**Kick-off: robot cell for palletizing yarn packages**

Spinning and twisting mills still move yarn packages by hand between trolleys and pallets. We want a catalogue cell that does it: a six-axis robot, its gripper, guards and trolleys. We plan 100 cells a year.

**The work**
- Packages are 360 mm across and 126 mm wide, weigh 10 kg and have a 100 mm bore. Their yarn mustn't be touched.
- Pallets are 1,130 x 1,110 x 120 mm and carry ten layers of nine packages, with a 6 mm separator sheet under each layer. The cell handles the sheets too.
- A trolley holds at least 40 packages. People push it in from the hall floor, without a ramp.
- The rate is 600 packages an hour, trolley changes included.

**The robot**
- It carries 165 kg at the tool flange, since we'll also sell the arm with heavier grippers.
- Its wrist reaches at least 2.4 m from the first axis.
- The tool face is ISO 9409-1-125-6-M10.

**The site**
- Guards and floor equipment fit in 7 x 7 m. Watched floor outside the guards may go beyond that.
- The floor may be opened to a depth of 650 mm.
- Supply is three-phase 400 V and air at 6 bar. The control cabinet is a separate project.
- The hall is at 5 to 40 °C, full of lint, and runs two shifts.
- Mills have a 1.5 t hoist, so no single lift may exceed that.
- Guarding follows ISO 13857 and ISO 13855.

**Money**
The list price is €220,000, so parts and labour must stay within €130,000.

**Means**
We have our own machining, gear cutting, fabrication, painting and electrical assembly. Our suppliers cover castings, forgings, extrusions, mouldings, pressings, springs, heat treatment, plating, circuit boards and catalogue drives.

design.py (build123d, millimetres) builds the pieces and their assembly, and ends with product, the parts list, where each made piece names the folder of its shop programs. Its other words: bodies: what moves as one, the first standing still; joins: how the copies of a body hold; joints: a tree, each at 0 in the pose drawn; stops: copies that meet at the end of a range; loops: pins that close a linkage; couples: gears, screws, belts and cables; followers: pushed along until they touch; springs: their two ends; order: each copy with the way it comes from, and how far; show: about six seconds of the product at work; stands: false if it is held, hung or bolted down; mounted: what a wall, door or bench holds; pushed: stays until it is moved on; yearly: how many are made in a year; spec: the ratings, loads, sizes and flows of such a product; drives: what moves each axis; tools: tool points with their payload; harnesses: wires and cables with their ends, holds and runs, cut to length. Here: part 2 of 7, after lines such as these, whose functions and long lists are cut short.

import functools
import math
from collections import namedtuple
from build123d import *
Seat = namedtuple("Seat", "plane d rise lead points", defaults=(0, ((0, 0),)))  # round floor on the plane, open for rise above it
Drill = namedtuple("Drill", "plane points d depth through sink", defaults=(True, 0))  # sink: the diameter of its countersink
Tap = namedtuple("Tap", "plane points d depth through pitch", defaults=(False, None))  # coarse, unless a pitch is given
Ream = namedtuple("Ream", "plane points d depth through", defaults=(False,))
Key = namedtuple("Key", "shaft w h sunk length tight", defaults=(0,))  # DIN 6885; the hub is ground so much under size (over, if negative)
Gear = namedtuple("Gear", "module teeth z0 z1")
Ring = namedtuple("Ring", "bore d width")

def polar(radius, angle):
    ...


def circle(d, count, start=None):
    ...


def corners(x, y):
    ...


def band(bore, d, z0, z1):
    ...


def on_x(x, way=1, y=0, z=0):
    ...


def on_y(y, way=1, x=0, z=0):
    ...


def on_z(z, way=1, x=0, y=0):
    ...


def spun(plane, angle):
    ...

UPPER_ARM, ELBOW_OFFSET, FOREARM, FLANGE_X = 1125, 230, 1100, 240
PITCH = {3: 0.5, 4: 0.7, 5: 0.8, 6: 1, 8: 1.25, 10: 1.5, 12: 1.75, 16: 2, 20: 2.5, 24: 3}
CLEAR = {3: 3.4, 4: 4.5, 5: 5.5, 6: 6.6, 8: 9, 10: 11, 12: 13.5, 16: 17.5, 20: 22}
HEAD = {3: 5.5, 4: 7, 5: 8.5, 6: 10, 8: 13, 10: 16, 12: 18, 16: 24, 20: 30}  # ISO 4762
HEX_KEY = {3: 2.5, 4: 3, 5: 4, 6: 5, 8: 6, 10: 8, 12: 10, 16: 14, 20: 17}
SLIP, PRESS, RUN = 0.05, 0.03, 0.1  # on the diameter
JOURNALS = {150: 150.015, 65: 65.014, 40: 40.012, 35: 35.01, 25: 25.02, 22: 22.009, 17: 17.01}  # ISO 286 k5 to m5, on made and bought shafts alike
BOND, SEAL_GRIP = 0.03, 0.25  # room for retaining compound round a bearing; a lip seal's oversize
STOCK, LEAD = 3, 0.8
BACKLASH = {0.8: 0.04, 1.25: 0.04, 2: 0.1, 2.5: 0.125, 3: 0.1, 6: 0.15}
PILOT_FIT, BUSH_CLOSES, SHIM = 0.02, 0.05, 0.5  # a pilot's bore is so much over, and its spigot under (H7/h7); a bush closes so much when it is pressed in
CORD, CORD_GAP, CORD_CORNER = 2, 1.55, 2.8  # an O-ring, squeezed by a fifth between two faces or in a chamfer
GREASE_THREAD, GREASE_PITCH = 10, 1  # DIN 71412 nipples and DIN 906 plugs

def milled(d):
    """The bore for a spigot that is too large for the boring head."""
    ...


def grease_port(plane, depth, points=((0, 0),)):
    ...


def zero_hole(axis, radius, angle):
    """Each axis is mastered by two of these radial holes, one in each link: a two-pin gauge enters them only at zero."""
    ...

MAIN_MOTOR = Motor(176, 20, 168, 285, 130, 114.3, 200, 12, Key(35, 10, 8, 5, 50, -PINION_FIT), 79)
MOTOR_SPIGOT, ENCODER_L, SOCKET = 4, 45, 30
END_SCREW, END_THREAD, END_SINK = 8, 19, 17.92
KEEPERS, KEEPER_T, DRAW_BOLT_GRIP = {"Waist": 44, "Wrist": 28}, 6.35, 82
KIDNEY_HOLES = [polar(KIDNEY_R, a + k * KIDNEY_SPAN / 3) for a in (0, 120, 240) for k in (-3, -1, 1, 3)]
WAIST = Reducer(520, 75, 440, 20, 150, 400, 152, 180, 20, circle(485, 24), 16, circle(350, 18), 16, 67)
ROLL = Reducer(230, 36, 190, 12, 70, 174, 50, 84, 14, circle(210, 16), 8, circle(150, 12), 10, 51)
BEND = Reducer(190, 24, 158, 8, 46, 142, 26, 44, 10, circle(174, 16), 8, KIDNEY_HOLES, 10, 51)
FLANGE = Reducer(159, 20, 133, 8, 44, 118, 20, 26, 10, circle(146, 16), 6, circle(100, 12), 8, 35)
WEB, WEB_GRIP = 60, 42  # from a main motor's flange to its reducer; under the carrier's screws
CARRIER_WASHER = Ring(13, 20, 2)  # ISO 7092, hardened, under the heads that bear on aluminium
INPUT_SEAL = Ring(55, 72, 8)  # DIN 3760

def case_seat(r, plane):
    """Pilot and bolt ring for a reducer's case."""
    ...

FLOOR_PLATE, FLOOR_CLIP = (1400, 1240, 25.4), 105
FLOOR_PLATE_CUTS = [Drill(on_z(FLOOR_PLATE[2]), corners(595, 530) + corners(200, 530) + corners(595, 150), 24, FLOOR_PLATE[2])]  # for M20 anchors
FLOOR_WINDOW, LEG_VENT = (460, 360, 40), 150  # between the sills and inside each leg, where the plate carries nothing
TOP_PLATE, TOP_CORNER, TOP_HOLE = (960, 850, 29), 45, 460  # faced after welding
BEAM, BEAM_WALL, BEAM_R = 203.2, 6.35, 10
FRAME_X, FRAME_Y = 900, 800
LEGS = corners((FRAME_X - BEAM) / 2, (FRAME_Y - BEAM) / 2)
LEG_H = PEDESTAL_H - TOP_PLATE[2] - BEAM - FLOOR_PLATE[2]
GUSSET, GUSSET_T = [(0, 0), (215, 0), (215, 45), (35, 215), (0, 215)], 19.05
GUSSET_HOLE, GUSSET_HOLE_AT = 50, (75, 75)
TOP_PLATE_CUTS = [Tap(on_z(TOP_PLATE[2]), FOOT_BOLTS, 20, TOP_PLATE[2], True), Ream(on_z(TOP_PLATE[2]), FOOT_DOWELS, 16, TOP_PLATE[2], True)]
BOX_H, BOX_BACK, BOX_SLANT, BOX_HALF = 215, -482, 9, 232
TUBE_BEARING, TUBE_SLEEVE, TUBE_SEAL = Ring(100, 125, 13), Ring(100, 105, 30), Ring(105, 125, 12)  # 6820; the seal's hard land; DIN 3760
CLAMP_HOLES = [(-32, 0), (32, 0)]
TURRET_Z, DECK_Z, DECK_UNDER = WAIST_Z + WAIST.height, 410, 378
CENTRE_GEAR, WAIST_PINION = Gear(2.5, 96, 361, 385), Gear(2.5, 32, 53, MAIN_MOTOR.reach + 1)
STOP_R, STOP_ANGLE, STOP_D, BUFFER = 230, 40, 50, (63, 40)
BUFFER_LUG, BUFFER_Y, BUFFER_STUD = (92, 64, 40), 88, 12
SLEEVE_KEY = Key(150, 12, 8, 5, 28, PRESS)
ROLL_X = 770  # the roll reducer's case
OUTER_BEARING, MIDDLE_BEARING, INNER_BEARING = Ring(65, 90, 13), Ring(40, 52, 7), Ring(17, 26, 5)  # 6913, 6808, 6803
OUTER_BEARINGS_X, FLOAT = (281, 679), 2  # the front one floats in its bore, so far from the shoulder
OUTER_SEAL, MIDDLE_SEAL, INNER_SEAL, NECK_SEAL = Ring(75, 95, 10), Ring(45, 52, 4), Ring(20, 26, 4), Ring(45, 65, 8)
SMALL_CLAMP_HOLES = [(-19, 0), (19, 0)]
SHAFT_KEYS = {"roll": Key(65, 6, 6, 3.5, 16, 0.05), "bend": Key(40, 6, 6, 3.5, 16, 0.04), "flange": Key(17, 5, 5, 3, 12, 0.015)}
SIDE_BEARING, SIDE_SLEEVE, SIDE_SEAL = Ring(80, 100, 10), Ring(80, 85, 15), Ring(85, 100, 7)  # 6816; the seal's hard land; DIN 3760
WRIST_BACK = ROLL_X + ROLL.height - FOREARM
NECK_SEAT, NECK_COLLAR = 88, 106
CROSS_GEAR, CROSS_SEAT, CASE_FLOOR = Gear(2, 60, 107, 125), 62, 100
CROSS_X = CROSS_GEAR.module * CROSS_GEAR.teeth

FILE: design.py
CROSS_BLANK = [(17, 103), (24, 103), (24, CROSS_GEAR.z0), (124, CROSS_GEAR.z0), (124, CROSS_GEAR.z1), (17, CROSS_GEAR.z1)]

# ------------------------------------------------------------------ wrist body, housing and flange (from the wrist centre)
BEND_Y = 68
WRIST_NECK = [(0, WRIST_BACK - 10), (200, WRIST_BACK - 8), (200, -232), (186, -230), (186, -214), (176, -212), (176, -195), (128, -193), (112, -172), (112, -10), (0, -8)]
WRIST_BARREL = [(0, -CASE_FLOOR - 4), (86, -CASE_FLOOR - 3), (86, -83), (104, -82), (114, -72), (114, 26), (176, 36), (190, 40), (190, BEND_Y + 2), (0, BEND_Y + 4)]
NECK_CORE = [(0, WRIST_BACK - 60), (82, WRIST_BACK - 60), (82, WRIST_BACK + 60), (90, WRIST_BACK + 66), (90, -22), (0, -20)]
BARREL_CORE = [(0, -150), (56, -150), (56, -47), (96, -42), (96, 52), (148, 52), (148, BEND_Y + 50), (0, BEND_Y + 50)]
NECK_SCREW_FACE = (130, -198)  # the screws stand on it, since no cutter reaches counterbores there
BEND_DRAIN = on_z(-57, -1)
WRIST_BODY_CUTS = [
    Tap(BEND_DRAIN, [(0, 0)], GREASE_THREAD, 10, True, GREASE_PITCH),
    zero_hole(on_x(-243), 100, 90),
    zero_hole(on_y(55, -1), 95, 90),
    Seat(on_x(WRIST_BACK - 5, -1), 210, 6),
    Seat(on_x(WRIST_BACK, -1), milled(ROLL.carrier), 5, LEAD),
    Drill(on_x(WRIST_BACK, -1), ROLL.out_holes, CLEAR[ROLL.out_screw], NECK_SCREW_FACE[1] - WRIST_BACK),
    Seat(on_x(WRIST_BACK + 8, -1), NECK_COLLAR + 1, 8),
    Seat(on_x(WRIST_BACK + 66, -1), NECK_SEAT, 58, LEAD),
    Seat(on_y(BEND_Y), 200, 5),
    *case_seat(BEND, on_y(BEND_Y)),
    Seat(on_y(BEND_Y - BEND.spigot - BEND.gears - 1), 154, BEND.gears),  # the crank gears turn over a milled floor
    Seat(on_y(-CASE_FLOOR, -1), 96, 5),
    Seat(on_y(-44, -1), CROSS_SEAT, CASE_FLOOR - 44, LEAD),
]
CASE_R, CASE_BACK, CASE_RIM, CASE_POCKET_R, COVER_T = 80, 82, 130, 66, 16
SPIGOT_D, SPIGOT_ROOT = SIDE_BEARING.bore + 0.015, SIDE_BEARING.width + SIDE_SLEEVE.width - CASE_FLOOR
SPIGOT_CUT = [(SPIGOT_D - 4, -CASE_FLOOR - 1), (SPIGOT_D - 4, -CASE_FLOOR - 5), (120, -CASE_FLOOR - 5), (120, SPIGOT_ROOT), (SPIGOT_D, SPIGOT_ROOT), (SPIGOT_D, 1 - CASE_FLOOR)]
SEAL_BOSS, SEAL_FLOOR = [(0, -86), (118, -86), (110, -79.2), (0, -78)], -CASE_BACK - 0.5  # it gives the side seal a shoulder
FLANGE_CASE_X = FLANGE_X - 18 - FLANGE.height
POT = [(0, 110), (78, 112), (150, 138), (163, 146), (163, FLANGE_CASE_X + 2), (0, FLANGE_CASE_X + 4)]
POT_CORE = [(0, 118), (64, 118), (66, 157), (128, 158), (128, FLANGE_CASE_X + 60), (0, FLANGE_CASE_X + 60)]
BEVEL_BOX = [(0, -90), (80, -90), (80, 10), (50, 30), (0, 31)]
BEVEL_CORE = [(0, -110), (56, -110), (56, -47), (66, -44), (66, 5), (44, 20), (0, 20)]
CHEEK_Y0 = BEND_Y + BEND.height - 5
CHEEK_PAD, CHEEK_T, CHEEK_R = ((127, FLANGE_CASE_X - 2), 55), 28, 90
CHEEK_SCREWS, CHEEK_DOWELS = [(x, z) for x in (139, 162) for z in (-40, 0, 40)], [(150.5, -20), (150.5, 20)]
FLANGE_GREASE = [on_z(way * 81.5, way, 162) for way in (1, -1)]  # inlet and outlet
COVER_SCREWS = [polar(73, a) for a in (90, 150, 210, 270)] + [(CROSS_X + polar(73, a)[0], polar(73, a)[1]) for a in (-90, -30, 30, 90)] + [(CROSS_X / 2, 73), (CROSS_X / 2, -73)]
WRIST_HOUSING_CUTS = [
    Seat(on_x(FLANGE_CASE_X), 164, 30),
    *case_seat(FLANGE, on_x(FLANGE_CASE_X)),
    Seat(on_y(-CASE_RIM, -1, CROSS_X / 2), 2 * CASE_R + CROSS_X + 10, 6),
    Seat(on_y(-CASE_FLOOR, -1), 110, 4),
    Seat(on_y(-CASE_FLOOR, -1, CROSS_X), 76, 4),
    Seat(on_y(SEAL_FLOOR, -1), SIDE_BEARING.d + BOND, CASE_FLOOR + SEAL_FLOOR, LEAD),
    Seat(on_y(SEAL_FLOOR + 5, -1), SIDE_SLEEVE.d + 5, 5),
    Seat(on_y(-44, -1, CROSS_X), CROSS_SEAT, CASE_FLOOR - 44, LEAD),
    Tap(on_y(-CASE_RIM, -1), COVER_SCREWS, 6, 14),
    Seat(on_y(CHEEK_Y0, 1, sum(CHEEK_PAD[0]) / 2), 122, 5),
    Tap(on_y(CHEEK_Y0), CHEEK_SCREWS, 12, 24),
    Ream(on_y(CHEEK_Y0), CHEEK_DOWELS, 10, 20),
    *[cut for face in FLANGE_GREASE for cut in grease_port(face, 19)],
    zero_hole(on_x(160), 81.5, 67.5),
]
CHEEK_GRIP = 17
CHEEK_ZERO = zero_hole(on_z(CHEEK_T / 2), CHEEK_R, -90)
CHEEK_CUTS = [
    Seat(on_z(5, -1), milled(BEND.carrier), 5, LEAD),
    Seat(on_z(CHEEK_T - 2), 132, 2),
    Seat(on_z(CHEEK_GRIP - CARRIER_WASHER.width), CARRIER_WASHER.d + 1, CARRIER_WASHER.width + CHEEK_T - CHEEK_GRIP, 0, CHEEK_SCREWS),
    Drill(on_z(CHEEK_GRIP), KIDNEY_HOLES, CLEAR[10], CHEEK_GRIP),
    Drill(on_z(CHEEK_GRIP), CHEEK_SCREWS, CLEAR[12], CHEEK_GRIP),
    Ream(on_z(CHEEK_T), CHEEK_DOWELS, 10, CHEEK_T, True),
    Tap(on_z(CHEEK_T - 2), [(0, 0)], GREASE_THREAD, CHEEK_T - 7, True, GREASE_PITCH),
]
COVER_CLAMP, COVER_GREASE = spun(on_z(COVER_T, 1, 30), 90), [(CROSS_X, 0), (-40, 0)]  # inlet and outlet
COVER_CUTS = [
    Seat(on_z(9), HEAD[6] + 1, COVER_T - 9, 0, COVER_SCREWS),
    Drill(on_z(9), COVER_SCREWS, CLEAR[6], 9),
    Tap(on_z(COVER_T), COVER_GREASE, GREASE_THREAD, COVER_T, True, GREASE_PITCH),
    Tap(COVER_CLAMP, SMALL_CLAMP_HOLES, 6, 10),
]
TOOL_HOLES, TOOL_DOWEL, TOOL_PILOT = circle(125, 6), [(62.5, 0)], 80  # ISO 9409-1-125-6-M10, with its 80 H7 recess
TOOL_FLANGE = [(milled(FLANGE.carrier), -22), (160, -22), (160, 0), (TOOL_PILOT, 0), (TOOL_PILOT, -8), (0, -8), (0, -18), (milled(FLANGE.carrier), -18)]
TOOL_ZERO = zero_hole(on_z(-11), 80, 157.5)
TOOL_FLANGE_CUTS = [
    Seat(on_z(-9), HEAD[8] + 1, 9, 0, FLANGE.out_holes),
    Drill(on_z(-9), FLANGE.out_holes, CLEAR[8], 9),
    Tap(on_z(0), TOOL_HOLES, 10, 22, True),
    Ream(on_z(0), TOOL_DOWEL, 10, 11),
]

# ------------------------------------------------------------------ gripper (z = 0 on the tool flange)
ADAPTER_H, ADAPTER_FLANGE, ADAPTER_CONE, PLATE_PILOT = 152, 16, 80, 63
ADAPTER = [(50.8, 6), (TOOL_PILOT - SLIP, 6), (TOOL_PILOT - SLIP, 0), (156, 0), (156, -ADAPTER_FLANGE), (100, -ADAPTER_FLANGE), (100, ADAPTER_CONE - ADAPTER_H),
           (140, ADAPTER_FLANGE - ADAPTER_H), (156, ADAPTER_FLANGE - ADAPTER_H), (156, -ADAPTER_H), (PLATE_PILOT - SLIP, -ADAPTER_H), (PLATE_PILOT - SLIP, -ADAPTER_H - 4),
           (50.8, -ADAPTER_H - 4)]
PLATE_HOLES = circle(125, 6, 0)
ADAPTER_CUTS = [
    Drill(on_z(0), TOOL_HOLES, CLEAR[10], ADAPTER_FLANGE),
    Ream(on_z(0), TOOL_DOWEL, 10, ADAPTER_FLANGE, True),
    Tap(on_z(-ADAPTER_H, -1), PLATE_HOLES, 10, 19),
    Drill(on_z(-ADAPTER_H, -1), TOOL_HOLES, 18, ADAPTER_CONE),  # the driver's way to the flange screws
]
PLATE = (300, 880, 19.05)
PLATE_Z = -ADAPTER_H - PLATE[2]
PACKAGE_PITCH, PEG_PITCH = 372, 420  # on a pallet; on a trolley
CHUCK_D, CHUCK_H, CHUCK_GRIP, CHUCK_HOLES = 92, 70, 45, circle(78, 3, 90)
JAW_ANGLES, JAW_R, JAW_STROKE, JAW_DROP, PUSH_STROKE = (30, 150, 270), 35, 8, 16, 40  # with the gripper upright, two fingers of each chuck straddle the peg
FINGER_L, PAD_L = 88, 50
FINGER = [(0, 11), (8, 11), (8, 3), (6, 3), (6, 0), (20, 0), (20, -28), (15, -28), (15, -80), (9, -FINGER_L), (0, -FINGER_L)]
FINGER_FLATS, FINGER_FLATS_Z, FINGER_PAD = (17, 10), -14, Ring(15, 21, PAD_L)
PUSH_RING_D, PUSH_RING_T, PUSH_SLOT, PUSH_Z = 134, 6, 24, -CHUCK_H - JAW_DROP - 4
WASHER = Ring(6.4, 12, 1.6)  # ISO 7089
CUPS, CUP_STROKE, CUP_D = corners(180, 195), 100, 76
CUP_H = 42
CUP_BAR, BAR_HOLES = (410, 50, 9.53), [(x, 0) for x in (-120, -40, 40, 120)]
NOSE_D, NOSE_HOLE, END_CAP, BARREL_L = 22, 22.5, 17, 64  # ISO 6432, bore 25; the barrel is longer by its stroke
AIR_ROD, AIR_ROD_PITCH, AIR_ROD_THREAD, AIR_ROD_OUT, AIR_ROD_IN = 10, 1.25, 22, 50, 15  # drawn in, it ends 50 from the shoulder; 15 are screwed in
HOLDER_L = 65
CUP_HOLDER = [(0, 0), (22.225, 0), (22.225, -HOLDER_L), (0, -HOLDER_L)]
HOLDER_PORT = on_x(-22.225 / 2, -1, 0, -42)
HOLDER_CUTS = [Tap(on_z(0), [(0, 0)], AIR_ROD, 20, pitch=AIR_ROD_PITCH), Tap(on_z(-HOLDER_L, -1), [(0, 0)], 10, 14), Drill(on_z(-HOLDER_L, -1), [(0, 0)], 4, 27),
               Tap(HOLDER_PORT, [(0, 0)], 5, 7)]
# Each outer chuck rides on two rails, and a cylinder shifts it from the pallet's pitch to the trolley's
SPREAD = PEG_PITCH - PACKAGE_PITCH
TRACK, TRACK_GRIP, TRACK_HOLES, TRACKS = (15, 150, 10), 5.5, [(0, y) for y in (-60, -20, 20, 60)], corners(54, 355)  # miniature profile rail 15
CARRIAGE, CARRIAGE_HOLES, CARRIAGES = (32, 58.8, 16), corners(12.5, 12.5), [(x, -40) for x, _ in TRACKS[:2]]
SLIDE_X, SLIDE_Y, SLIDE_T = (-74, 74), (-77, 48), 19.05  # from its chuck's axis
CHUCK_DROP, SPREADER_Z = CARRIAGE[2] + SLIDE_T, -CARRIAGE[2] - SLIDE_T / 2
SLIDE_SCREWS, SLIDE_GRIP = [(x + u, y + v) for x, y in CARRIAGES for u, v in CARRIAGE_HOLES], 12.6
SLIDE_CUTS = [  # z = 0 on the chuck
    Seat(on_z(SLIDE_T - SLIDE_GRIP, -1), HEAD[3] + 1, SLIDE_T - SLIDE_GRIP, 0, [(x, -y) for x, y in SLIDE_SCREWS]),
    Drill(on_z(0, -1), [(x, -y) for x, y in SLIDE_SCREWS], CLEAR[3], SLIDE_T),
    Tap(on_z(0, -1), [(x, way * y) for x, y in CHUCK_HOLES for way in (1, -1)], 6, 12),  # for either end of the gripper
    Tap(on_y(SLIDE_Y[0], -1, 0, SLIDE_T / 2), [(0, 0)], AIR_ROD, 20, pitch=AIR_ROD_PITCH),
]
SPREADER_Y = PACKAGE_PITCH + SLIDE_Y[0] + AIR_ROD_IN - AIR_ROD_OUT
ANGLE_LEG, ANGLE_WALL, ANGLE_L, ANGLE_SCREWS = 44.45, 6.35, 64, [(x, 28) for x in (-24, 24)]  # along the angle; from its corner
ANGLE_CUTS = [Drill(on_y(0, -1, 0, ANGLE_L / 2), [(out, along) for along, out in ANGLE_SCREWS], CLEAR[6], ANGLE_WALL),
              Drill(on_x(0, -1, -SPREADER_Z, ANGLE_L / 2), [(0, 0)], NOSE_HOLE, ANGLE_WALL)]
CHUCK_SPACER = [(50.8, 0), (CHUCK_D, 0), (CHUCK_D, CHUCK_DROP), (50.8, CHUCK_DROP)]
CHUCK_SPACER_CUTS = [Drill(on_z(CHUCK_DROP), CHUCK_HOLES, CLEAR[6], CHUCK_DROP)]
VALVES, VALVES_X, VALVE_HOLES = (44, 320, 34), 134, [(0, -150), (0, 150)]
SENSORS, SENSOR, SENSOR_HOLES = [(-115, k * (PACKAGE_PITCH + SPREAD / 2)) for k in (-1, 0, 1)], (20, 44, 30), [(0, -16), (0, 16)]
PLATE_CLAMP = spun(on_z(PLATE[2], 1, *polar(165, 75)), -15)
PLATE_CUTS = [
    Seat(on_z(PLATE[2] - 5), PLATE_PILOT, 5, LEAD),
    Drill(on_z(PLATE[2]), PLATE_HOLES, CLEAR[10], PLATE[2]),
    Tap(on_z(0, -1), [(x, -y) for x, y in CHUCK_HOLES] + [(VALVES_X + x, y) for x, y in VALVE_HOLES], 6, 12),
    Tap(on_z(0, -1), [(x, way * (SPREADER_Y + ANGLE_WALL - out)) for x, out in ANGLE_SCREWS for way in (1, -1)], 6, 12),
    Tap(on_z(0, -1), [(x + u, y + v) for x, y in TRACKS for u, v in TRACK_HOLES], 3, 7),
    Tap(on_z(0, -1), [(x, way * CUPS[0][1]) for x, _ in BAR_HOLES for way in (1, -1)], 6, 12),
    Tap(on_z(0, -1), [(x + u, y + v) for x, y in SENSORS for u, v in SENSOR_HOLES], 4, 12),
    Tap(PLATE_CLAMP, SMALL_CLAMP_HOLES, 6, 12),
]

# ------------------------------------------------------------------ sockets, board and cable clamps
POWER_AT, SIGNAL_AT, AIR_AT, BUS_AT = (0, 0), (-105, 0), (95, -25), (95, 25)
SOCKET_HOLE, SOCKET_FLANGE, SOCKET_SCREWS, SOCKET_IN = (34, 85), (43, 113), corners(16, 51.5), 8  # bulkhead housing, size 16 B
SOCKET_BOLTS = [(x + u, y + v) for x, y in (POWER_AT, SIGNAL_AT) for u, v in SOCKET_SCREWS]
EARTH_BAR, EARTH_BAR_AT, EARTH_BAR_HOLES = (9, 90, 12), (-40, 0), [(0, -39), (0, 39)]  # behind the panel
EARTH_WAYS, EARTH_WAY_PITCH, EARTH_WAY_D, EARTH_WAY_HEAD = 7, 9, 5, (6.5, 5)  # one for each motor and one for the socket; the head of a way's clamp screw
EARTH_BAR_BOLTS = [(EARTH_BAR_AT[0] + u, EARTH_BAR_AT[1] + v) for u, v in EARTH_BAR_HOLES]
BULKHEADS = {"air": (16, 26), "bus": (16, 14)}  # thread, length outside
BOARD, BOARD_HOLES, STANDOFF = (170, 70, 1.6), corners(80, 30) + [(0, 30), (0, -30)], 8
CLAMPS = {"Waist clamp": (25, CLAMP_HOLES), "Arm clamp": (22, CLAMP_HOLES), "Tool clamp": (15, SMALL_CLAMP_HOLES)}  # DIN 3015: bore, screws
CLAMP_RIM, CLAMP_W = 6, 24
CELL_HOLDER_PEGS = [(16.75, 27), (63.25, 15)]
ENCODER_PINS = ["+5V", "GND", "A{}", "B{}", "VBAT", "GND", "SCREEN"]
TRUNK_PINS = ["+5V_IN", "GND", *[f"{line}{k}" for k in range(1, 7) for line in "AB"], "SCREEN"]

# ------------------------------------------------------------------ fence (x along the conveyor, y toward it)
POST, POST_WALL, FENCE_H, POST_FOOT = 50.8, 3, 1800, (150, 150, 6.35)
REAR_H = 2500  # the middle trolley turns about 150 from the rear fence, which could be reached over at 1800 (ISO 13857)
RAIL, RAIL_WALL, RAILS_Z, TALL_RAILS_Z = 31.75, 2, (216, 1000, FENCE_H - 16), (216, 1350, REAR_H - 16)
BAYS = {"Front": 1245, "Return": 550, "Side": 420, "Wide": 1425, "Rear": 1135}  # from post to post
FRONT_Y, CURTAIN_Y, SIDE_FENCE_Y, REAR_Y = -2282, -272, 1225, 3380
FRONT_X, REAR_X = 2 * BAYS["Front"], BAYS["Rear"] + BAYS["Wide"]

PANELS = [  # bay, first post, direction, the side that is outside
    *[("Front", (k * BAYS["Front"], FRONT_Y), 0, -1) for k in range(-2, 2)],
    *[(bay, (x, REAR_Y), 0, 1) for bay, x in (("Wide", -REAR_X), ("Rear", -BAYS["Rear"]), ("Rear", 0), ("Wide", BAYS["Rear"]))],
    *[panel for s in (-1, 1) for panel in (("Return", (s * FRONT_X, FRONT_Y), 90, -s), ("Return", (s * REAR_X, REAR_Y), -90, s), ("Side", (s * FRONT_X, SIDE_FENCE_Y), 90, -s))]]
TAB_X, TAB_W, TAB_T, TABS_Z = (-15, POST / 2 + RAIL), 30, 6.35, ((300, 1700), (340, 1660))  # a panel is screwed to its first and its second post
TALL_TABS_Z, SCANNER_HOLES_Z = ((*TABS_Z[0], 2400), (*TABS_Z[1], 2360)), (420, 460)


def post_middle(height):
    return (height - 2 + POST_FOOT[2]) / 2


def post_cuts(height, levels):
    return [Tap(Plane(Rot(0, 0, a) * on_x(POST / 2).location), [(0, z - post_middle(height)) for z in levels], 6, POST_WALL, True) for a in (0, 90, 180, 270)]


CURTAIN, CURTAIN_L = (30, 36), TABS_Z[0][1] - TABS_Z[0][0]  # sender or receiver; between its screws
CURTAINS = [(FRONT_Y + BAYS["Return"], 1), (CURTAIN_Y, -1), (CURTAIN_Y, 1), (SIDE_FENCE_Y, -1)]  # its post, and the way that it looks
# A muted pair closes each trolley opening. Its two posts are out of line, so both strips are swivelled in their brackets
GATE_POSTS = [(FRONT_X, SIDE_FENCE_Y + BAYS["Side"], 1), (REAR_X, REAR_Y - BAYS["Return"], -1)]  # x, y, the way that its strip looks
GATE_SKEW = math.degrees(math.atan2(REAR_X - FRONT_X, GATE_POSTS[1][1] - GATE_POSTS[0][1] - POST - CURTAIN[1]))
GATE_LEAD, MAT_NOTCH = 65, 24  # a strip's lead drops into the pit so far from its post, through a notch in the mat
# The pallets lie too near their curtains for the arm to stop in time, so a scanner on each free post watches the floor for 2300 before them.
# It looks from 300, at the middle of its head, which is the least for 70 mm resolution.
# ISO 13855 asks 1600 x 0.8 s + 1080 = 2360 from the pallet's edge, for the stop with gripper and packages, and the field gives 2550
SCANNER, SCANNER_TOP, SCANNER_HEAD = (112, 111, 135), 405, 60  # width, depth, height
# Clear panes close the rear fence's mesh and its floor gap, since the middle trolley turns closer to it than the mesh allows (ISO 13857)
PANE_BAYS, PANE_T, PANE_Z, PANE_HOLE, PANE_WASHER = ("Wide", "Rear"), 4.76, (16, REAR_H), 8, Ring(5.3, 15, 1)  # ISO 7093
KICK_Z = (PANE_Z[0], RAILS_Z[0] - RAIL / 2)  # kick plates close the floor gap of all other panels, since over 180 is a way in (ISO 13857)
PIT_POST, PIT_FOOT, PIT_FOOT_T, PIT_ANCHORS = (0, REAR_Y), ((-110, 110), (-POST / 2, 190)), 12.7, [(x, y) for x in (-85, 85) for y in (65, 165)]  # anchored away from the pit
# Guard mesh lets no hand through (ISO 13857): the trolleys, and by the controller's safe zone the arm and its load, stay 200 behind it
MESH_WIRE, MESH_PITCH = 2, 40
MAT, MATS = (2040, 620, 6), [(s * 2070, y) for s in (-1, 1) for y in (1415, 2990)]

# ------------------------------------------------------------------ trolleys and conveyor
LINE_Y, TROLLEY_PITCH, SECTION_PITCH = 2240, 2175, 2055
DECK_SIZE, DECK_TOP = (1800, 860), 260
SKIDS, SKID_L, SKID_H, CASTORS = corners(790, (DECK_SIZE[1] - POST) / 2), 200, 152.4, [(-740, 0), (740, 0), (0, -325), (0, 325)]  # a skid bridges the gap between two chains
CASTOR_H, CASTOR_WHEEL, CASTOR_PLATE, CASTOR_HOLES, CASTOR_TOP = 200, (160, 45), (135, 100, 9.53), corners(52, 39), 5
CASTOR_PLATE_CUTS = [Tap(on_z(CASTOR_PLATE[2]), CASTOR_HOLES, 8, CASTOR_PLATE[2], True)]
CASTOR_SPACER, SWIVEL_HOLE = (19.05, 4.76), 80  # a tube round each screw, from the castor up to the deck
CORNER_PLATE = (130, 90, 6.35)
PEG_LEVELS, LOWEST_PEG, PEG_T = 6, 500, 6.35
PEG = [(POST / 2, 0), (POST / 2, -50), (40, -50), (230, -16), (230, -4), (222, 0)]  # from the upright's middle
COLUMNS = [(k - 1.5) * PEG_PITCH for k in range(4)]
DECK_SEAM, DECK_END, SPINE_T = 497, (DECK_SIZE[0] - POST) / 2, 6.35
FLUSH_BARS_X = (-DECK_END, -DECK_SEAM, DECK_SEAM, DECK_END)  # the three sheets lie between them
CROSS_BARS_X = sorted({*COLUMNS, *[x for x, _ in CASTORS]})  # one under each upright and over each castor
PEGS_Z = [LOWEST_PEG + k * PEG_PITCH for k in range(PEG_LEVELS)]
HOOP_X, HOOP_Y, HOOP_FOOT, HOOP_TOP, HOOP_R = DECK_END, 380, DECK_TOP + CORNER_PLATE[2], 3210, 280
UPRIGHT_L = HOOP_TOP - RAIL / 2 - DECK_TOP - SPINE_T
PIT, SECTION_PIT, FRAME_TOP, CHAIN_TOP = 590, 285, -101.6, DECK_TOP - POST - SKID_H  # turntable and conveyor stand in a stepped pit, so that trolleys roll on from the hall floor
SECTION_L, SECTION_Y, SECTION_LEG_H = 1915, 455, 65
SECTION_END, RUNWAY, RUNWAYS_Y = (SECTION_L - POST) / 2, (101.6, -FRAME_TOP, 4), sorted({y for _, y in CASTORS})
SECTION_BARS_X = (-SECTION_END, -230, 230, SECTION_END)
CASTOR_GUIDE, GUIDE_WALL, GUIDE_MITRE = 25.4, 3, 60  # two tubes on the middle runway keep the end castors within 3 of the line; their slanted ends lead them in
PAN_W, PAN_Y, PAN_HOLE, PAN_HOLE_X = RUNWAYS_Y[2] - RUNWAY[0], RUNWAYS_Y[2] / 2, 40, 110
TROLLEY_SENSOR_X = -890  # it looks up at the deck's leading edge
MUTING_X = [(FRONT_X + REAR_X) / 2 - SECTION_PITCH + x for x in (-350, -100, 100, 350)]  # only a deck covers these in turn, which mutes the curtain between them
MUTING_Y, LEAD_HOLE, LEAD_HOLE_X = 60, 22, 70
DUCT, DUCT_Y = (38.1, 25.4, 3), 60
STRAND_W, STRAND_PAD, STRAND_PAD_X = 44, (50, 50, 6.35), SECTION_END - POST / 2 - 25
CHAIN_L, CHAIN_W, CHAIN_T, CHAIN_PITCH, CHAIN_END = 1950, 26, 15, 15.875, 72  # ISO 606 10B, with plastic pads
SPROCKET_TEETH, SPROCKET_HUB, DRIVE_Z = 19, 45, -216  # each chain dips round a sprocket under the section's middle
SPROCKET_D = CHAIN_PITCH / math.sin(math.pi / SPROCKET_TEETH)
DRIVE_KEY, DRIVE_FLANGE, DRIVE_HOLES, DRIVE_W, DRIVE_HUB_L = Key(25, 8, 7, 4, 36, PRESS), (156, 120, 10), corners(66, 45), 125, 145
DRIVE_Y, DRIVE_GLAND, SET_SCREW_AT = -SKIDS[0][1] - STRAND_W / 2, (227, 0, -142), on_x(-SPROCKET_HUB / 2, -1, 0, 10 - DRIVE_HUB_L)
LINE_SHAFT, LINE_KEYS_Z = band(0, DRIVE_KEY.shaft, -DRIVE_HUB_L, -2 * DRIVE_Y), (-DRIVE_W / 2, STRAND_W / 2, -2 * DRIVE_Y - STRAND_W / 2)  # from the gear motor's flange
LEG_CAP_T, LEVELLER = 19.05, 16
LEG_CAP_CUTS = [Tap(on_z(LEG_CAP_T), [(0, 0)], LEVELLER, LEG_CAP_T, True)]

# ------------------------------------------------------------------ turntable: the middle section turns, to show the robot both faces of a trolley
TABLE_TUBE, TABLE_WALL, TABLE_LEGS, TABLE_TIE_Y = 76.2, 4.76, corners(500, 360), 165
TABLE_FOOT, TABLE_FOOT_T, TABLE_ANCHOR = ((-45, 45), (-45, 175)), 12.7, (0, 140)
# Between the base and the section's frame
STOOL_H, TABLE_D, TABLE_T, BED_R, BED_T, BED_TONGUE = 152.4, 610, 17, 270, 23, ((-85, 85), (0, 435))
SLEW_H, SLEW_BORE, SLEW_RACE, SLEW_GEAR = 56, 472, 544, Gear(6, 105, 11, 56)
SLEW_INNER_HOLES, SLEW_OUTER_HOLES = circle(498, 8), circle(585, 8)
TABLE_Z = FRAME_TOP - POST - STOOL_H - TABLE_T
BED_Z = TABLE_Z - SLEW_H - BED_T
TABLE_LEG_H = PIT + BED_Z - TABLE_TUBE - TABLE_FOOT_T
TABLE_PINION = Gear(6, 18, 30, 72)
TABLE_PINION_BLANK = band(DRIVE_KEY.shaft, 120, TABLE_PINION.z0, TABLE_PINION.z1)
TABLE_CENTRES = SLEW_GEAR.module * (SLEW_GEAR.teeth + TABLE_PINION.teeth) / 2 + 0.25  # an open gear wants more backlash
PINION_SHAFT, PINION_KEYS_Z = band(0, DRIVE_KEY.shaft, -DRIVE_HUB_L, TABLE_PINION.z1), (-DRIVE_W / 2, 51)
UNION_NECK, UNION_D, UNION_L, UNION_HOLES, UNION_TAB = 50, 76, 170, circle(94, 3), (70, 0)
UNION_PIN, UNION_FLOAT = 10, 3  # the stator's forked arm straddles a pin, clear of the bed, and takes nothing but torque
TABLE_SENSOR_X, BED_HOLE_X = -190, 90  # it looks up through one of two holes, half a turn apart; a sensor's lead goes down so far from it
SLOW_R, SLOW_ANGLE, SLOW_SPAN, SLOW_W = 150, 135, 12, 30  # two more share one slot: it slows the table to a creep, and tells 0 from 180 degrees
SLOW_AT = polar(SLOW_R, SLOW_ANGLE)
# At both places an air-driven pin rises from the base into a hard bush in the table plate. The bush is slotted along the radius, so it sets only the angle: within 0.02 degree
LOCK_R, LOCK_Z, LOCK_EAR, LOCK_BUSH, LOCK_SLOT, LOCK_HEAD = 400, TABLE_Z - 133, 100, Ring(31.1, 48, 22), 4, 54
TABLE_BORES = [Seat(on_z(TABLE_T + 0.5, -1), d, TABLE_T + 0.5, LEAD, spots) for d, spots in ((UNION_NECK + SLIP, [(0, 0)]), (LOCK_BUSH.d - PRESS, circle(2 * LOCK_R, 2, 0)))]
TABLE_PLATE_CUTS = [Drill(on_z(TABLE_T), SLEW_OUTER_HOLES, CLEAR[12], TABLE_T), Tap(on_z(0, -1), UNION_HOLES, 6, TABLE_T, True),
                    Drill(on_z(TABLE_T), [(TABLE_SENSOR_X, 0), (-TABLE_SENSOR_X, 0)], CLEAR[6], TABLE_T)]
BED_SENSORS = [on_z(BED_T, 1, TABLE_SENSOR_X), *[Plane(Rot(0, 0, a) * Pos(*SLOW_AT, BED_T)) for a in (0, 180)]]
BED_PLATE_CUTS = [Tap(on_z(BED_T), SLEW_INNER_HOLES, 12, BED_T, True), Tap(on_z(BED_T, 1, 0, TABLE_CENTRES), DRIVE_HOLES, 8, BED_T, True),
                  Ream(on_z(BED_T), [UNION_TAB], UNION_PIN, 12), *[Tap(face, SENSOR_HOLES, 4, 12) for face in BED_SENSORS],
                  *[Drill(face, [(BED_HOLE_X, 0)], LEAD_HOLE, BED_T) for face in BED_SENSORS]]
# Two air-driven pins rise into sockets under the trolley: their cones catch it within 9 and hold it within 0.5
INDEX_PINS, INDEX_D, INDEX_STROKE, INDEX_TIP = [(DECK_SEAM, PAN_Y), (-DECK_SEAM, -PAN_Y)], 31, 50, 178
INDEX_FLANGE, INDEX_HOLES, INDEX_PLATE = (100, 100, 14), corners(41, 41), (120, PAN_W, 12.7)
INDEX_PLATE_CUTS = [Tap(on_z(INDEX_PLATE[2]), INDEX_HOLES, 8, INDEX_PLATE[2], True)]
SOCKET_PIPE, SOCKET_MOUTH = (44.45, 6.35), 50
SLOT_TUBE, SLOT_ANGLE = (50.8, 38.1, 3.175), math.degrees(math.atan2(PAN_Y, DECK_SEAM))  # the second socket is a slot toward the first, and takes 6 of error in their pitch

# ------------------------------------------------------------------ the work
PACKAGE, PALLET, SEPARATOR_T, LAYERS, SPARE_SHEETS = Ring(100, 360, 126), (1130, 1110, 120), 6, 10, 34
PALLET_X, PALLET_Y, SHEETS_Y, PEG_REACH = 1695, 440, -980, 165
GUIDE_W, GUIDE_T, GUIDE_X, GUIDE_SHIFT = 50.8, 9.525, 260, 130  # the two pairs at the sides stand nearer the way in
GUIDE_FOOT, GUIDE_RISE, GUIDE_LEAD, GUIDE_FLARE, GUIDE_R = 100, 110, 90, 25, 20  # along the bar's middle; its top leans out and leads the pallet in
GUIDE_CUTS = [Drill(on_z(0, -1, 0, 75), [(0, 0)], 13, GUIDE_T)]


# ================================================================== features
BASE = (Align.CENTER, Align.CENTER, Align.MIN)
CUT = Mode.SUBTRACT


def eased(outline, edge=0.5):
    """A turned outline with a lead-in chamfer on each square outside corner."""
    points = [Vector(d / 2, z) for d, z in outline]
    sense = sum(a.cross(b).Z for a, b in zip(points, points[1:] + points[:1]))
    out = []
    for a, b, c in zip(points[-1:] + points[:-1], points, points[1:] + points[:1]):
        u, v = b - a, c - b
        square = abs(u.dot(v)) < 1e-6 and u.cross(v).Z * sense > 0 and b.X > 0 and min(u.length, v.length) > 2.5 * edge
        out += [b - u.normalized() * edge, b + v.normalized() * edge] if square else [b]
    return [(2 * p.X, p.Y) for p in out]


def polygon(points, radii=0):
    """A flat face; radii is one radius for all corners, or {corner: radius}."""
    sense = sum(a[0] * b[1] - a[1] * b[0] for a, b in zip(points, [*points[1:], points[0]]))
    with BuildSketch() as sketch:
        Polygon(*(points if sense > 0 else points[::-1]), align=None)
        if isinstance(radii, dict):
            for k, radius in radii.items():
                fillet(sketch.vertices().sort_by_distance((*points[k], 0))[0], radius)
        elif radii:
            fillet(sketch.vertices(), radii)
    return sketch.sketch


def both_sides(half):
    """An outline from its half on the +x side."""
    return half + [(-x, y) for x, y in half[::-1]]


def rectangle(w, h, radius=0):
    return polygon(corners(w / 2, h / 2), radius)


def between(xs, ys, radius=0):
    return polygon([(xs[0], ys[0]), (xs[1], ys[0]), (xs[1], ys[1]), (xs[0], ys[1])], radius)


def clipped(w, h, clip):
    with BuildSketch() as sketch:
        Rectangle(w, h)
        chamfer(sketch.vertices(), clip)
    return sketch.sketch


def oval(length, width):
    with BuildSketch() as sketch:
        SlotOverall(length, width)
    return sketch.sketch


def pierced(face, *holes):
    """The face with round holes: (points, diameter), ..."""
    with BuildSketch() as sketch:
        add(face)
        for points, d in holes:
            with Locations(*points):
                Circle(d / 2, mode=CUT)
    return sketch.sketch


def turned(outline, plane=Plane.XY, mode=Mode.ADD):
    half = Plane(plane.origin, plane.x_dir, -plane.y_dir) * polygon([(d / 2, z) for d, z in outline])
    return revolve(half, Axis(plane.origin, plane.z_dir), mode=mode)


def screw_face(d, z):
    return band(d, d + 60, z, z + 6)


def across(face, y0, y1, mode=Mode.ADD, taper=0):
    """A face drawn in x and z, extruded from y1 back to y0."""
    return extrude(on_y(y1, -1) * face, y1 - y0, taper=taper, mode=mode)


def pad(plane, face, depth, taper=8):
    """A drafted boss whose top lies on the plane."""
    return extrude(Plane(plane.origin, plane.x_dir, -plane.z_dir) * face, depth, taper=-taper)


def pitch_of(tap):
    return tap.pitch or PITCH[tap.d]


def hole_outline(cut):
    if isinstance(cut, Seat):
        lead = [(cut.d, cut.rise - cut.lead), (cut.d + 2 * cut.lead, cut.rise)] if cut.lead else [(cut.d, cut.rise)]
        return [(0, 0), (cut.d, 0), *lead, (0, cut.rise)]
    if isinstance(cut, Drill) and cut.sink:
        return [(0, 0.5), (cut.sink + 1, 0.5), (cut.d, (cut.d - cut.sink) / 2), (cut.d, -cut.depth - 1), (0, -cut.depth - 1)]
    if cut.through:
        return band(0, cut.d, -cut.depth - 1, 0.5)
    if isinstance(cut, Drill):
        return [(0, 0.5), (cut.d, 0.5), (cut.d, -cut.depth), (0, -cut.depth - 0.3 * cut.d)]
    if isinstance(cut, Ream):
        return [(0, 0.5), (cut.d, 0.5), (cut.d, -cut.depth), (cut.d - 0.5, -cut.depth), (0, -cut.depth - 0.3 * (cut.d - 0.5))]
    core, deep = cut.d - pitch_of(cut), cut.depth + 2 * pitch_of(cut)
    return [(0, 0.5), (cut.d, 0.5), (cut.d, -cut.depth), (core, -cut.depth), (core, -deep), (0, -deep - 0.3 * core)]


def solid_of(outline, plane=Plane.XY):
    with BuildPart() as piece:
        turned(outline, plane)
    return piece.part


def machine(cuts):
    """Cuts the seats, then the holes."""
    for seats in (True, False):
        tools = [(cut, solid_of(hole_outline(cut))) for cut in cuts if isinstance(cut, Seat) == seats]
        if tools:
            add([cut.plane.location * Pos(*point) * tool for cut, tool in tools for point in cut.points], mode=CUT)


def lathe_piece(outline, cuts=()):
    with BuildPart() as piece:
        turned(eased(outline))
        machine(cuts)
    return piece.part


def flat_piece(face, thickness, cuts=()):
    with BuildPart() as piece:
        extrude(face, thickness)
        machine(cuts)
    return piece.part


def keyway_top(key):
    return key.shaft / 2 + key.h - key.sunk + 0.3


def keyway(key, z0, z1):
    extrude(on_z(z0) * between((0, keyway_top(key)), (-key.w / 2, key.w / 2)), z1 - z0, mode=CUT)


def key_at(key, z, mode=Mode.ADD):
    """A round-ended key, or its seat, on the +x side of a shaft along z."""
    extrude(Plane((key.shaft / 2 - key.sunk, 0, z), (0, 0, 1), (1, 0, 0)) * oval(key.length, key.w), key.h, mode=mode)


def half_tooth(module, teeth, radius):
    """Half the angle that an involute tooth of 20 degrees covers at this radius."""
    pitch, pressure = module * teeth / 2, math.radians(20)
    roll = math.acos(min(1, pitch * math.cos(pressure) / radius))
    return math.degrees((math.pi * module / 2 - BACKLASH[module]) / (2 * pitch) + math.tan(pressure) - pressure - math.tan(roll) + roll)


def tooth_gap(gear):
    m, n = gear.module, gear.teeth
    root, tip = m * (n / 2 - 1.25), m * (n / 2 + 1.05)
    low = max(root, m * n / 2 * math.cos(math.radians(20)))
    with BuildSketch() as gap:
        with BuildLine():
            sides = [[polar(r, way * (180 / n - half_tooth(m, n, r))) for r in (root, low, (low + tip) / 2, tip)] for way in (1, -1)]
            for side in sides:
                ThreePointArc(*side[1:])
                if low > root:
                    Line(*side[:2])
            Line(sides[0][0], sides[1][0])
            Polyline(sides[0][3], (tip + m, 0), sides[1][3])
        make_face()
        if m > 3 and low > root:  # the hob leaves a coarse pinion's roots round
            fillet(gap.vertices().group_by(Axis.X)[0], 0.55 * m)
    return gap.sketch


def bored(blank, key):
    return [(d - key.tight * (d == key.shaft), z) for d, z in blank]


def hob(gear):
    with BuildPart(mode=Mode.PRIVATE) as gap:
        extrude(on_z(gear.z0 - 1) * tooth_gap(gear), gear.z1 - gear.z0 + 2, dir=(0, 0, 1))
    add([Rot(0, 0, (k + 0.5) * 360 / gear.teeth) * gap.part for k in range(gear.teeth)], mode=CUT)


def spur_gear(blank, gear, key):
    ends = [z for _, z in blank]
    with BuildPart() as piece:
        turned(eased(bored(blank, key)))
        keyway(key, min(ends), max(ends))
        hob(gear)
    return piece.part


def cone_point(along, up):
    """Radius and z of a point on a mitre gear: along its pitch cone from the apex, and up from that cone."""
    return (along + up) / math.sqrt(2), (along - up) / math.sqrt(2)


def cone_length(g):
    return g.module * g.teeth / math.sqrt(2)


def mitre_blank(g):
    heel, toe = cone_length(g), cone_length(g) - g.face
    rim = [cone_point(toe, -2 * g.module), cone_point(toe, g.module * toe / heel), cone_point(heel, g.module), cone_point(heel, -2.5 * g.module)]
    return [(g.key.shaft, rim[0][1]), *[(2 * r, z) for r, z in rim], (g.hub, rim[3][1]), (g.hub, g.back), (g.key.shaft, g.back)]


def mitre_flank(g):
    """Root, middle and tip of a gap's flank at the heel: (across, up from the pitch cone), from the back cone's spur gear."""
    pitch, teeth = cone_length(g), g.teeth * math.sqrt(2)
    points = [polar(pitch + k * g.module, 180 / teeth - half_tooth(g.module, teeth, pitch + k * g.module)) for k in (-1.25, 0, 1.3)]
    return [(y, x - pitch) for x, y in points]


def mitre_gap(g, along):
    r, z = cone_point(along, 0)
    flank = [(x * along / cone_length(g), y * along / cone_length(g)) for x, y in mitre_flank(g)]
    other = [(-x, y) for x, y in flank]
    with BuildSketch(Plane((r, 0, z), (0, -1, 0), (1, 0, 1))) as gap:
        with BuildLine():
            ThreePointArc(*flank)
            ThreePointArc(*other)
            Line(flank[0], other[0])
            Line(flank[2], other[2])
        make_face()
    return gap.sketch


def mitre_gear(g):
    with BuildPart() as gap:
        loft([mitre_gap(g, cone_length(g) - g.face - 2), mitre_gap(g, cone_length(g) + 2)], ruled=True)
    with BuildPart() as piece:
        turned(bored(mitre_blank(g), g.key))
        with PolarLocations(0, g.teeth, 180 / g.teeth):
            add(gap.part, mode=CUT)
        keyway(g.key, 0, g.back)
    return piece.part


def box_tube(w, h, wall, length, radius=0, mitre=False):
    """Sawn tube along z, about its middle; mitred ends shorten its +x side."""
    with BuildPart() as piece:
        extrude(rectangle(w, h, radius), length / 2, both=True)
        extrude(rectangle(w - 2 * wall, h - 2 * wall, max(radius - wall, 0)), length / 2, both=True, mode=CUT)
        if mitre:
            across(polygon([(-w / 2, -length / 2), (w / 2, w - length / 2), (w / 2, length / 2 - w), (-w / 2, length / 2)]), -h, h, Mode.INTERSECT)
    return piece.part


# ================================================================== standard parts and bought units
@functools.cache
def make_screw(d, length):
    with BuildPart() as piece:
        turned([(0, -length), (d, -length), (d, 0), (HEAD[d], 0), (HEAD[d], d), (0, d)])
        with BuildSketch(on_z(d)):
            RegularPolygon(HEX_KEY[d] / 2, 6, major_radius=False)
        extrude(amount=-0.55 * d, mode=CUT)
    return piece.part


def make_countersunk_screw(d, head, length):
    with BuildPart() as piece:
        turned([(0, -length), (d, -length), (d, (d - head) / 2), (head, 0), (0, 0)])
        with BuildSketch():
            RegularPolygon(0.3125 * d, 6, major_radius=False)
        extrude(amount=-0.4 * d, mode=CUT)
    return piece.part


def make_nut(d, flats, height):
    with BuildPart() as piece:
        with BuildSketch():
            RegularPolygon(flats / 2, 6, major_radius=False)
            Circle(d / 2, mode=CUT)
        extrude(amount=height)
    return piece.part


def make_dowel(d, length):
    return lathe_piece(band(0, d, 0, length))


def make_key(key):
    with BuildPart() as piece:
        extrude(Plane((0, 0, 0), (0, 0, 1), (1, 0, 0)) * oval(key.length, key.w), key.h)
    return piece.part


def make_inner_ring(b):
    """A ball bearing's inner ring, with its row of balls as a bead."""
    step, w = (b.d - b.bore) / 10, b.width
    return solid_of([(b.bore, 0), (b.bore + 3 * step, 0), (b.bore + 3 * step, 0.3 * w), (b.bore + 8 * step, 0.3 * w), (b.bore + 8 * step, 0.7 * w),
                     (b.bore + 3 * step, 0.7 * w), (b.bore + 3 * step, w), (b.bore, w)])


def make_outer_ring(b):
    step, w = (b.d - b.bore) / 10, b.width
    land, race = b.bore + 7 * step, b.bore + 8 * step + SLIP
    return solid_of([(b.d, 0), (b.d, w), (land, w), (land, 0.7 * w + 0.03), (race, 0.7 * w + 0.03), (race, 0.3 * w - 0.03), (land, 0.3 * w - 0.03), (land, 0)])


def make_lip_seal(s):
    """DIN 3760 A; lip and rubber jacket are drawn free, so that they press on shaft and bore."""
    lip, jacket = s.bore - 1.6, s.d + SEAL_GRIP
    return solid_of([(s.bore + 2, 0), (jacket, 0), (jacket, s.width), (s.d - 4, s.width), (s.d - 4, 2), (s.bore + 5, 2), (s.bore + 4, s.width - 1), (lip, s.width - 1), (lip, s.width - 2)])


def make_washer(w):
    return solid_of(band(w.bore, w.d, 0, w.width))


def make_seal_sleeve(s):
    """Its far end has the cone that leads the lip on."""
    return solid_of([(s.bore, 0), (s.d, 0), (s.d, s.width - 2.5), (s.d - 1.8, s.width), (s.bore, s.width)])


def make_shim(s):
    return make_washer(s._replace(bore=s.bore + RUN))


def make_grease_plug():
    """DIN 906, M10 x 1: it ends flush."""
    with BuildPart() as piece:
        turned(band(0, GREASE_THREAD, -8, 0))
        with BuildSketch():
            RegularPolygon(2.5, 6, major_radius=False)
        extrude(amount=-4, mode=CUT)
    return piece.part


def make_cord_ring(bore):
    with BuildPart() as piece:
        Torus((bore + CORD) / 2, CORD / 2)
    return piece.part


def make_grease_nipple():
    """DIN 71412 A, M10 x 1."""
    with BuildPart() as piece:
        turned([(0, -5.5), (GREASE_THREAD, -5.5), (GREASE_THREAD, 4), (5, 5), (5, 7), (6.5, 8.5), (4, 10.5), (0, 10.5)])
        with BuildSketch():
            RegularPolygon(5.5, 6, major_radius=False)
        extrude(amount=4)
    return piece.part


def make_stop_buffer():
    d, h = BUFFER
    return solid_of([(0, -16), (BUFFER_STUD, -16), (BUFFER_STUD, 0), (d, 0), (d, h - 3), (d - 6, h), (0, h)])


def motor_sockets(m):
    """Mouths of the power and the encoder socket, on the motor's +x side; both look to the rear."""
    return [(m.body / 2 + SOCKET / 2, way * (SOCKET / 2 + 4), ENCODER_L + 45 - m.length) for way in (1, -1)]


def motor_rooms(m):
    """Diameter of the air gap, ends of the rotor's stack, ends of the brake."""
    back = ENCODER_L - m.length
    return 0.5 * m.body, (back + 60, -m.plate - 15), (back + 8, back + 44)


def make_motor_stator(m):
    """Flange on z = 0, shaft toward +z."""
    back, (gap, stack, brake) = ENCODER_L - m.length, motor_rooms(m)
    with BuildPart() as piece:
        extrude(clipped(m.flange, m.flange, 0.06 * m.flange), -m.plate)
        extrude(clipped(m.body - 6, m.body - 6, 0.24 * m.body), back)
        for z, length in ((-m.plate, 22), (back + 62, 62)):  # end shields
            extrude(on_z(z) * clipped(m.body, m.body, 0.26 * m.body), -length)
        turned(eased(band(0, m.pilot - PILOT_FIT, -1, MOTOR_SPIGOT)))
        for x, y, z in motor_sockets(m):
            extrude(on_z(z, 1, x - 3, y) * rectangle(SOCKET + 6, SOCKET, 6), 36)
        turned(band(0, m.key.shaft + 5 + RUN, back, MOTOR_SPIGOT), mode=CUT)
        turned(band(0, gap + 1, stack[0] - RUN, stack[1] + RUN), mode=CUT)
        turned(band(0, 0.75 * m.body, back, brake[1]), mode=CUT)
        machine([Drill(on_z(0), circle(m.circle, 4), CLEAR[m.screw], m.plate - 1)])
    return piece.part


def make_motor_rotor(m):
    (gap, stack, _), journal, end = motor_rooms(m), m.key.shaft + 5, ENCODER_L - m.length
    with BuildPart() as piece:
        turned([(0, end - 22), (44, end - 22), (44, end - 20), (12, end - 20), (12, end + 2), (journal, end + 2), (journal, stack[0]), (gap, stack[0]), (gap, stack[1]),
                (journal, stack[1]), (journal, 12), (JOURNALS[m.key.shaft], 12), (JOURNALS[m.key.shaft], m.reach - 1), (m.key.shaft - 2, m.reach), (0, m.reach)])
        key_at(m.key, m.reach - 4 - m.key.length / 2)
        machine([Tap(on_z(m.reach), [(0, 0)], END_SCREW, END_THREAD)])
    return piece.part


def make_motor_brake(m):
    """Spring-applied brake: magnet body, armature and end plate round the shaft's friction disc."""
    (z0, z1), d, bore = motor_rooms(m)[2], 0.75 * m.body, m.key.shaft + 5.4
    return solid_of([(bore, z0), (d - 6, z0), (d - 6, z0 + 4), (d - 24, z0 + 4), (d - 24, z0 + 9), (d - 6, z0 + 9), (d - 6, z0 + 14), (d, z0 + 14), (d, z1), (bore, z1)])


def make_motor_encoder(m):
    with BuildPart() as piece:
        extrude(on_z(ENCODER_L - m.length, -1) * clipped(m.cap + 10, m.cap + 10, 0.27 * m.cap), ENCODER_L, taper=5)
        turned(band(0, 0.7 * m.cap, 12 - m.length, ENCODER_L - m.length), mode=CUT)
    return piece.part


def reducer_seal(r):
    return Ring(r.carrier - PILOT_FIT, (r.carrier + 3 * r.pilot) / 4, 6)


def pin_ring(r):
    """Bore and ends of the pin ring, against whose sides the two main bearings stand."""
    return 0.88 * r.carrier, 0.15 * r.flange, 0.85 * r.flange


def make_reducer_case(r):
    """Mounting face on z = 0, output toward +z."""
    (pins, z0, z1), bore, top, seal = pin_ring(r), r.carrier + RUN, r.height - 8, reducer_seal(r)
    with BuildPart() as piece:
        turned(eased([(bore, -r.spigot), (r.pilot - PILOT_FIT, -r.spigot), (r.pilot - PILOT_FIT, 0), (r.d, 0), (r.d, r.flange), (r.pilot, r.flange), (r.pilot, top), (seal.d, top),
                      (seal.d, top - seal.width), (bore, top - seal.width), (bore, z1), (pins, z1), (pins, z0), (bore, z0)]))
        turned(band(r.pilot - 3.2, r.pilot + 1, -r.spigot / 2 - 1.4, -r.spigot / 2 + 1.4), mode=CUT)
        machine([Drill(on_z(r.flange), r.case_holes, CLEAR[r.case_screw], r.flange)])
    return piece.part


def make_reducer_carrier(r):
    """Output carrier with its cycloid discs, and the three crank gears on its input side."""
    (pins, z0, z1), d = pin_ring(r), r.carrier - PILOT_FIT
    gear = (r.pilot - 14 - r.sun) / 2 - 0.5
    cranks = circle(r.sun + gear + 1, 3, 60)
    with BuildPart() as piece:
        turned([(r.bore, -r.spigot), (d, -r.spigot), (d, z0 - SLIP), (pins - 1, z0 - SLIP), (pins - 1, z1 + SLIP), (d, z1 + SLIP), (d, r.height - 0.5), (d - 1, r.height),
                (r.bore, r.height)])
        for x, y in cranks:
            turned([(0, 1 - r.spigot), (gear / 3, 1 - r.spigot), (gear / 3, -r.spigot - 2), (gear, -r.spigot - 2), (gear, 1 - r.spigot - r.gears), (0, 1 - r.spigot - r.gears)],
                   on_z(0, 1, x, y))
        machine([Tap(on_z(r.height), r.out_holes, r.out_screw, 2 * r.out_screw), Seat(on_z(r.height - 6), 0.35 * gear, 7, 0, cranks)])
    return piece.part


def make_o_ring(r):
    with BuildPart() as piece:
        Torus(r.pilot / 2 - 0.6, 1)
    return piece.part


def make_main_input(r):
    """Input gear of the shoulder and the elbow: keyed and bolted on the motor's shaft, it reaches through the carrier to the crank gears."""
    flange, key = r.height + WEB, MAIN_MOTOR.key
    floor = flange - MAIN_MOTOR.reach - 2
    with BuildPart() as piece:
        turned(eased([(0, -r.spigot - r.gears), (r.sun, -r.spigot - r.gears), (r.sun, floor - 20), (INPUT_SEAL.bore, floor - 8), (INPUT_SEAL.bore, flange - 12),
                      (key.shaft + PILOT_FIT, flange - 12), (key.shaft + PILOT_FIT, floor), (0, floor)]))
        keyway(key, floor, flange)
        machine([Seat(on_z(floor - DRAW_BOLT_GRIP, -1), HEAD[END_SCREW] + 2, r.flange), Drill(on_z(floor), [(0, 0)], CLEAR[END_SCREW], DRAW_BOLT_GRIP)])
    return piece.part


def make_waist_input():
    r, top, b = WAIST, TURRET_Z - CENTRE_GEAR.z1, TUBE_BEARING
    with BuildPart() as piece:
        turned([(b.d + BOND, top), (JOURNALS[SLEEVE_KEY.shaft], top), (JOURNALS[SLEEVE_KEY.shaft], -r.spigot - r.gears), (r.sun, -r.spigot - r.gears), (r.sun, -r.spigot - RUN),
                (r.bore - RUN, -r.spigot - RUN), (r.bore - RUN, 10), (b.d - 6, 10), (b.d - 6, top + b.width), (b.d + BOND, top + b.width)])
        key_at(SLEEVE_KEY, top + 17)
    return piece.part


def make_roll_input():
    r, key = ROLL, SHAFT_KEYS["roll"]
    back = OUTER_BEARINGS_X[1] + OUTER_BEARING.width - ROLL_X
    with BuildPart() as piece:
        turned([(key.shaft, back), (OUTER_SEAL.bore - 3, back), (OUTER_SEAL.bore, back + 3), (OUTER_SEAL.bore, -r.spigot - r.gears - 14), (r.sun, -r.spigot - r.gears - 14), (r.sun, -r.spigot - RUN), (key.shaft, -r.spigot - RUN)])
        keyway(key, back, 0)
    return piece.part


def mitre_key_z(g):
    return g.back - g.key.length / 2 - 0.5


def make_wrist_input(r, mitre, apex):
    """Input shaft of the bend and the flange reducer; its mitre gear's apex lies so far behind the case's face."""
    end, back, seat = mitre_blank(mitre)[0][1] - apex, mitre.back + SHIM - apex, JOURNALS[mitre.key.shaft]
    with BuildPart() as piece:
        turned([(0, end), (seat, end), (seat, back), (r.sun, back), (r.sun, -r.spigot - RUN), (r.bore - RUN, -r.spigot - RUN), (r.bore - RUN, r.flange), (0, r.flange)])
        key_at(mitre.key, mitre_key_z(mitre) - apex, CUT)
    return piece.part

# ================================================================== pedestal
def floor_plate_face():
    with BuildSketch() as sketch:
        add(pierced(clipped(*FLOOR_PLATE[:2], FLOOR_CLIP), (LEGS, LEG_VENT)))
        RectangleRounded(*FLOOR_WINDOW, mode=CUT)
    return sketch.sketch


def make_floor_plate():
    return flat_piece(floor_plate_face(), FLOOR_PLATE[2], FLOOR_PLATE_CUTS)


def top_plate_face():
    return pierced(rectangle(*TOP_PLATE[:2], TOP_CORNER), ([(0, 0)], TOP_HOLE))


def make_top_plate():
    return flat_piece(top_plate_face(), TOP_PLATE[2], TOP_PLATE_CUTS)


def make_pedestal_leg():
    return box_tube(BEAM, BEAM, BEAM_WALL, LEG_H, BEAM_R)


def make_long_beam():
    return box_tube(BEAM, BEAM, BEAM_WALL, FRAME_X, BEAM_R, mitre=True)


def make_short_beam():
    return box_tube(BEAM, BEAM, BEAM_WALL, FRAME_Y, BEAM_R, mitre=True)


def make_long_sill():
    return box_tube(BEAM, BEAM, BEAM_WALL, FRAME_X - 2 * BEAM, BEAM_R)


def make_short_sill():
    return box_tube(BEAM, BEAM, BEAM_WALL, FRAME_Y - 2 * BEAM, BEAM_R)


def make_gusset():
    return flat_piece(pierced(polygon(GUSSET), ([GUSSET_HOLE_AT], GUSSET_HOLE)), GUSSET_T)


# ================================================================== foot and turret
def box_section(z, inset):
    back = BOX_BACK + z * math.tan(math.radians(BOX_SLANT)) + inset
    half = BOX_HALF - z / 14 - inset
    return on_z(z) * between((-half, half), (back, -150), 16 - inset / 2)
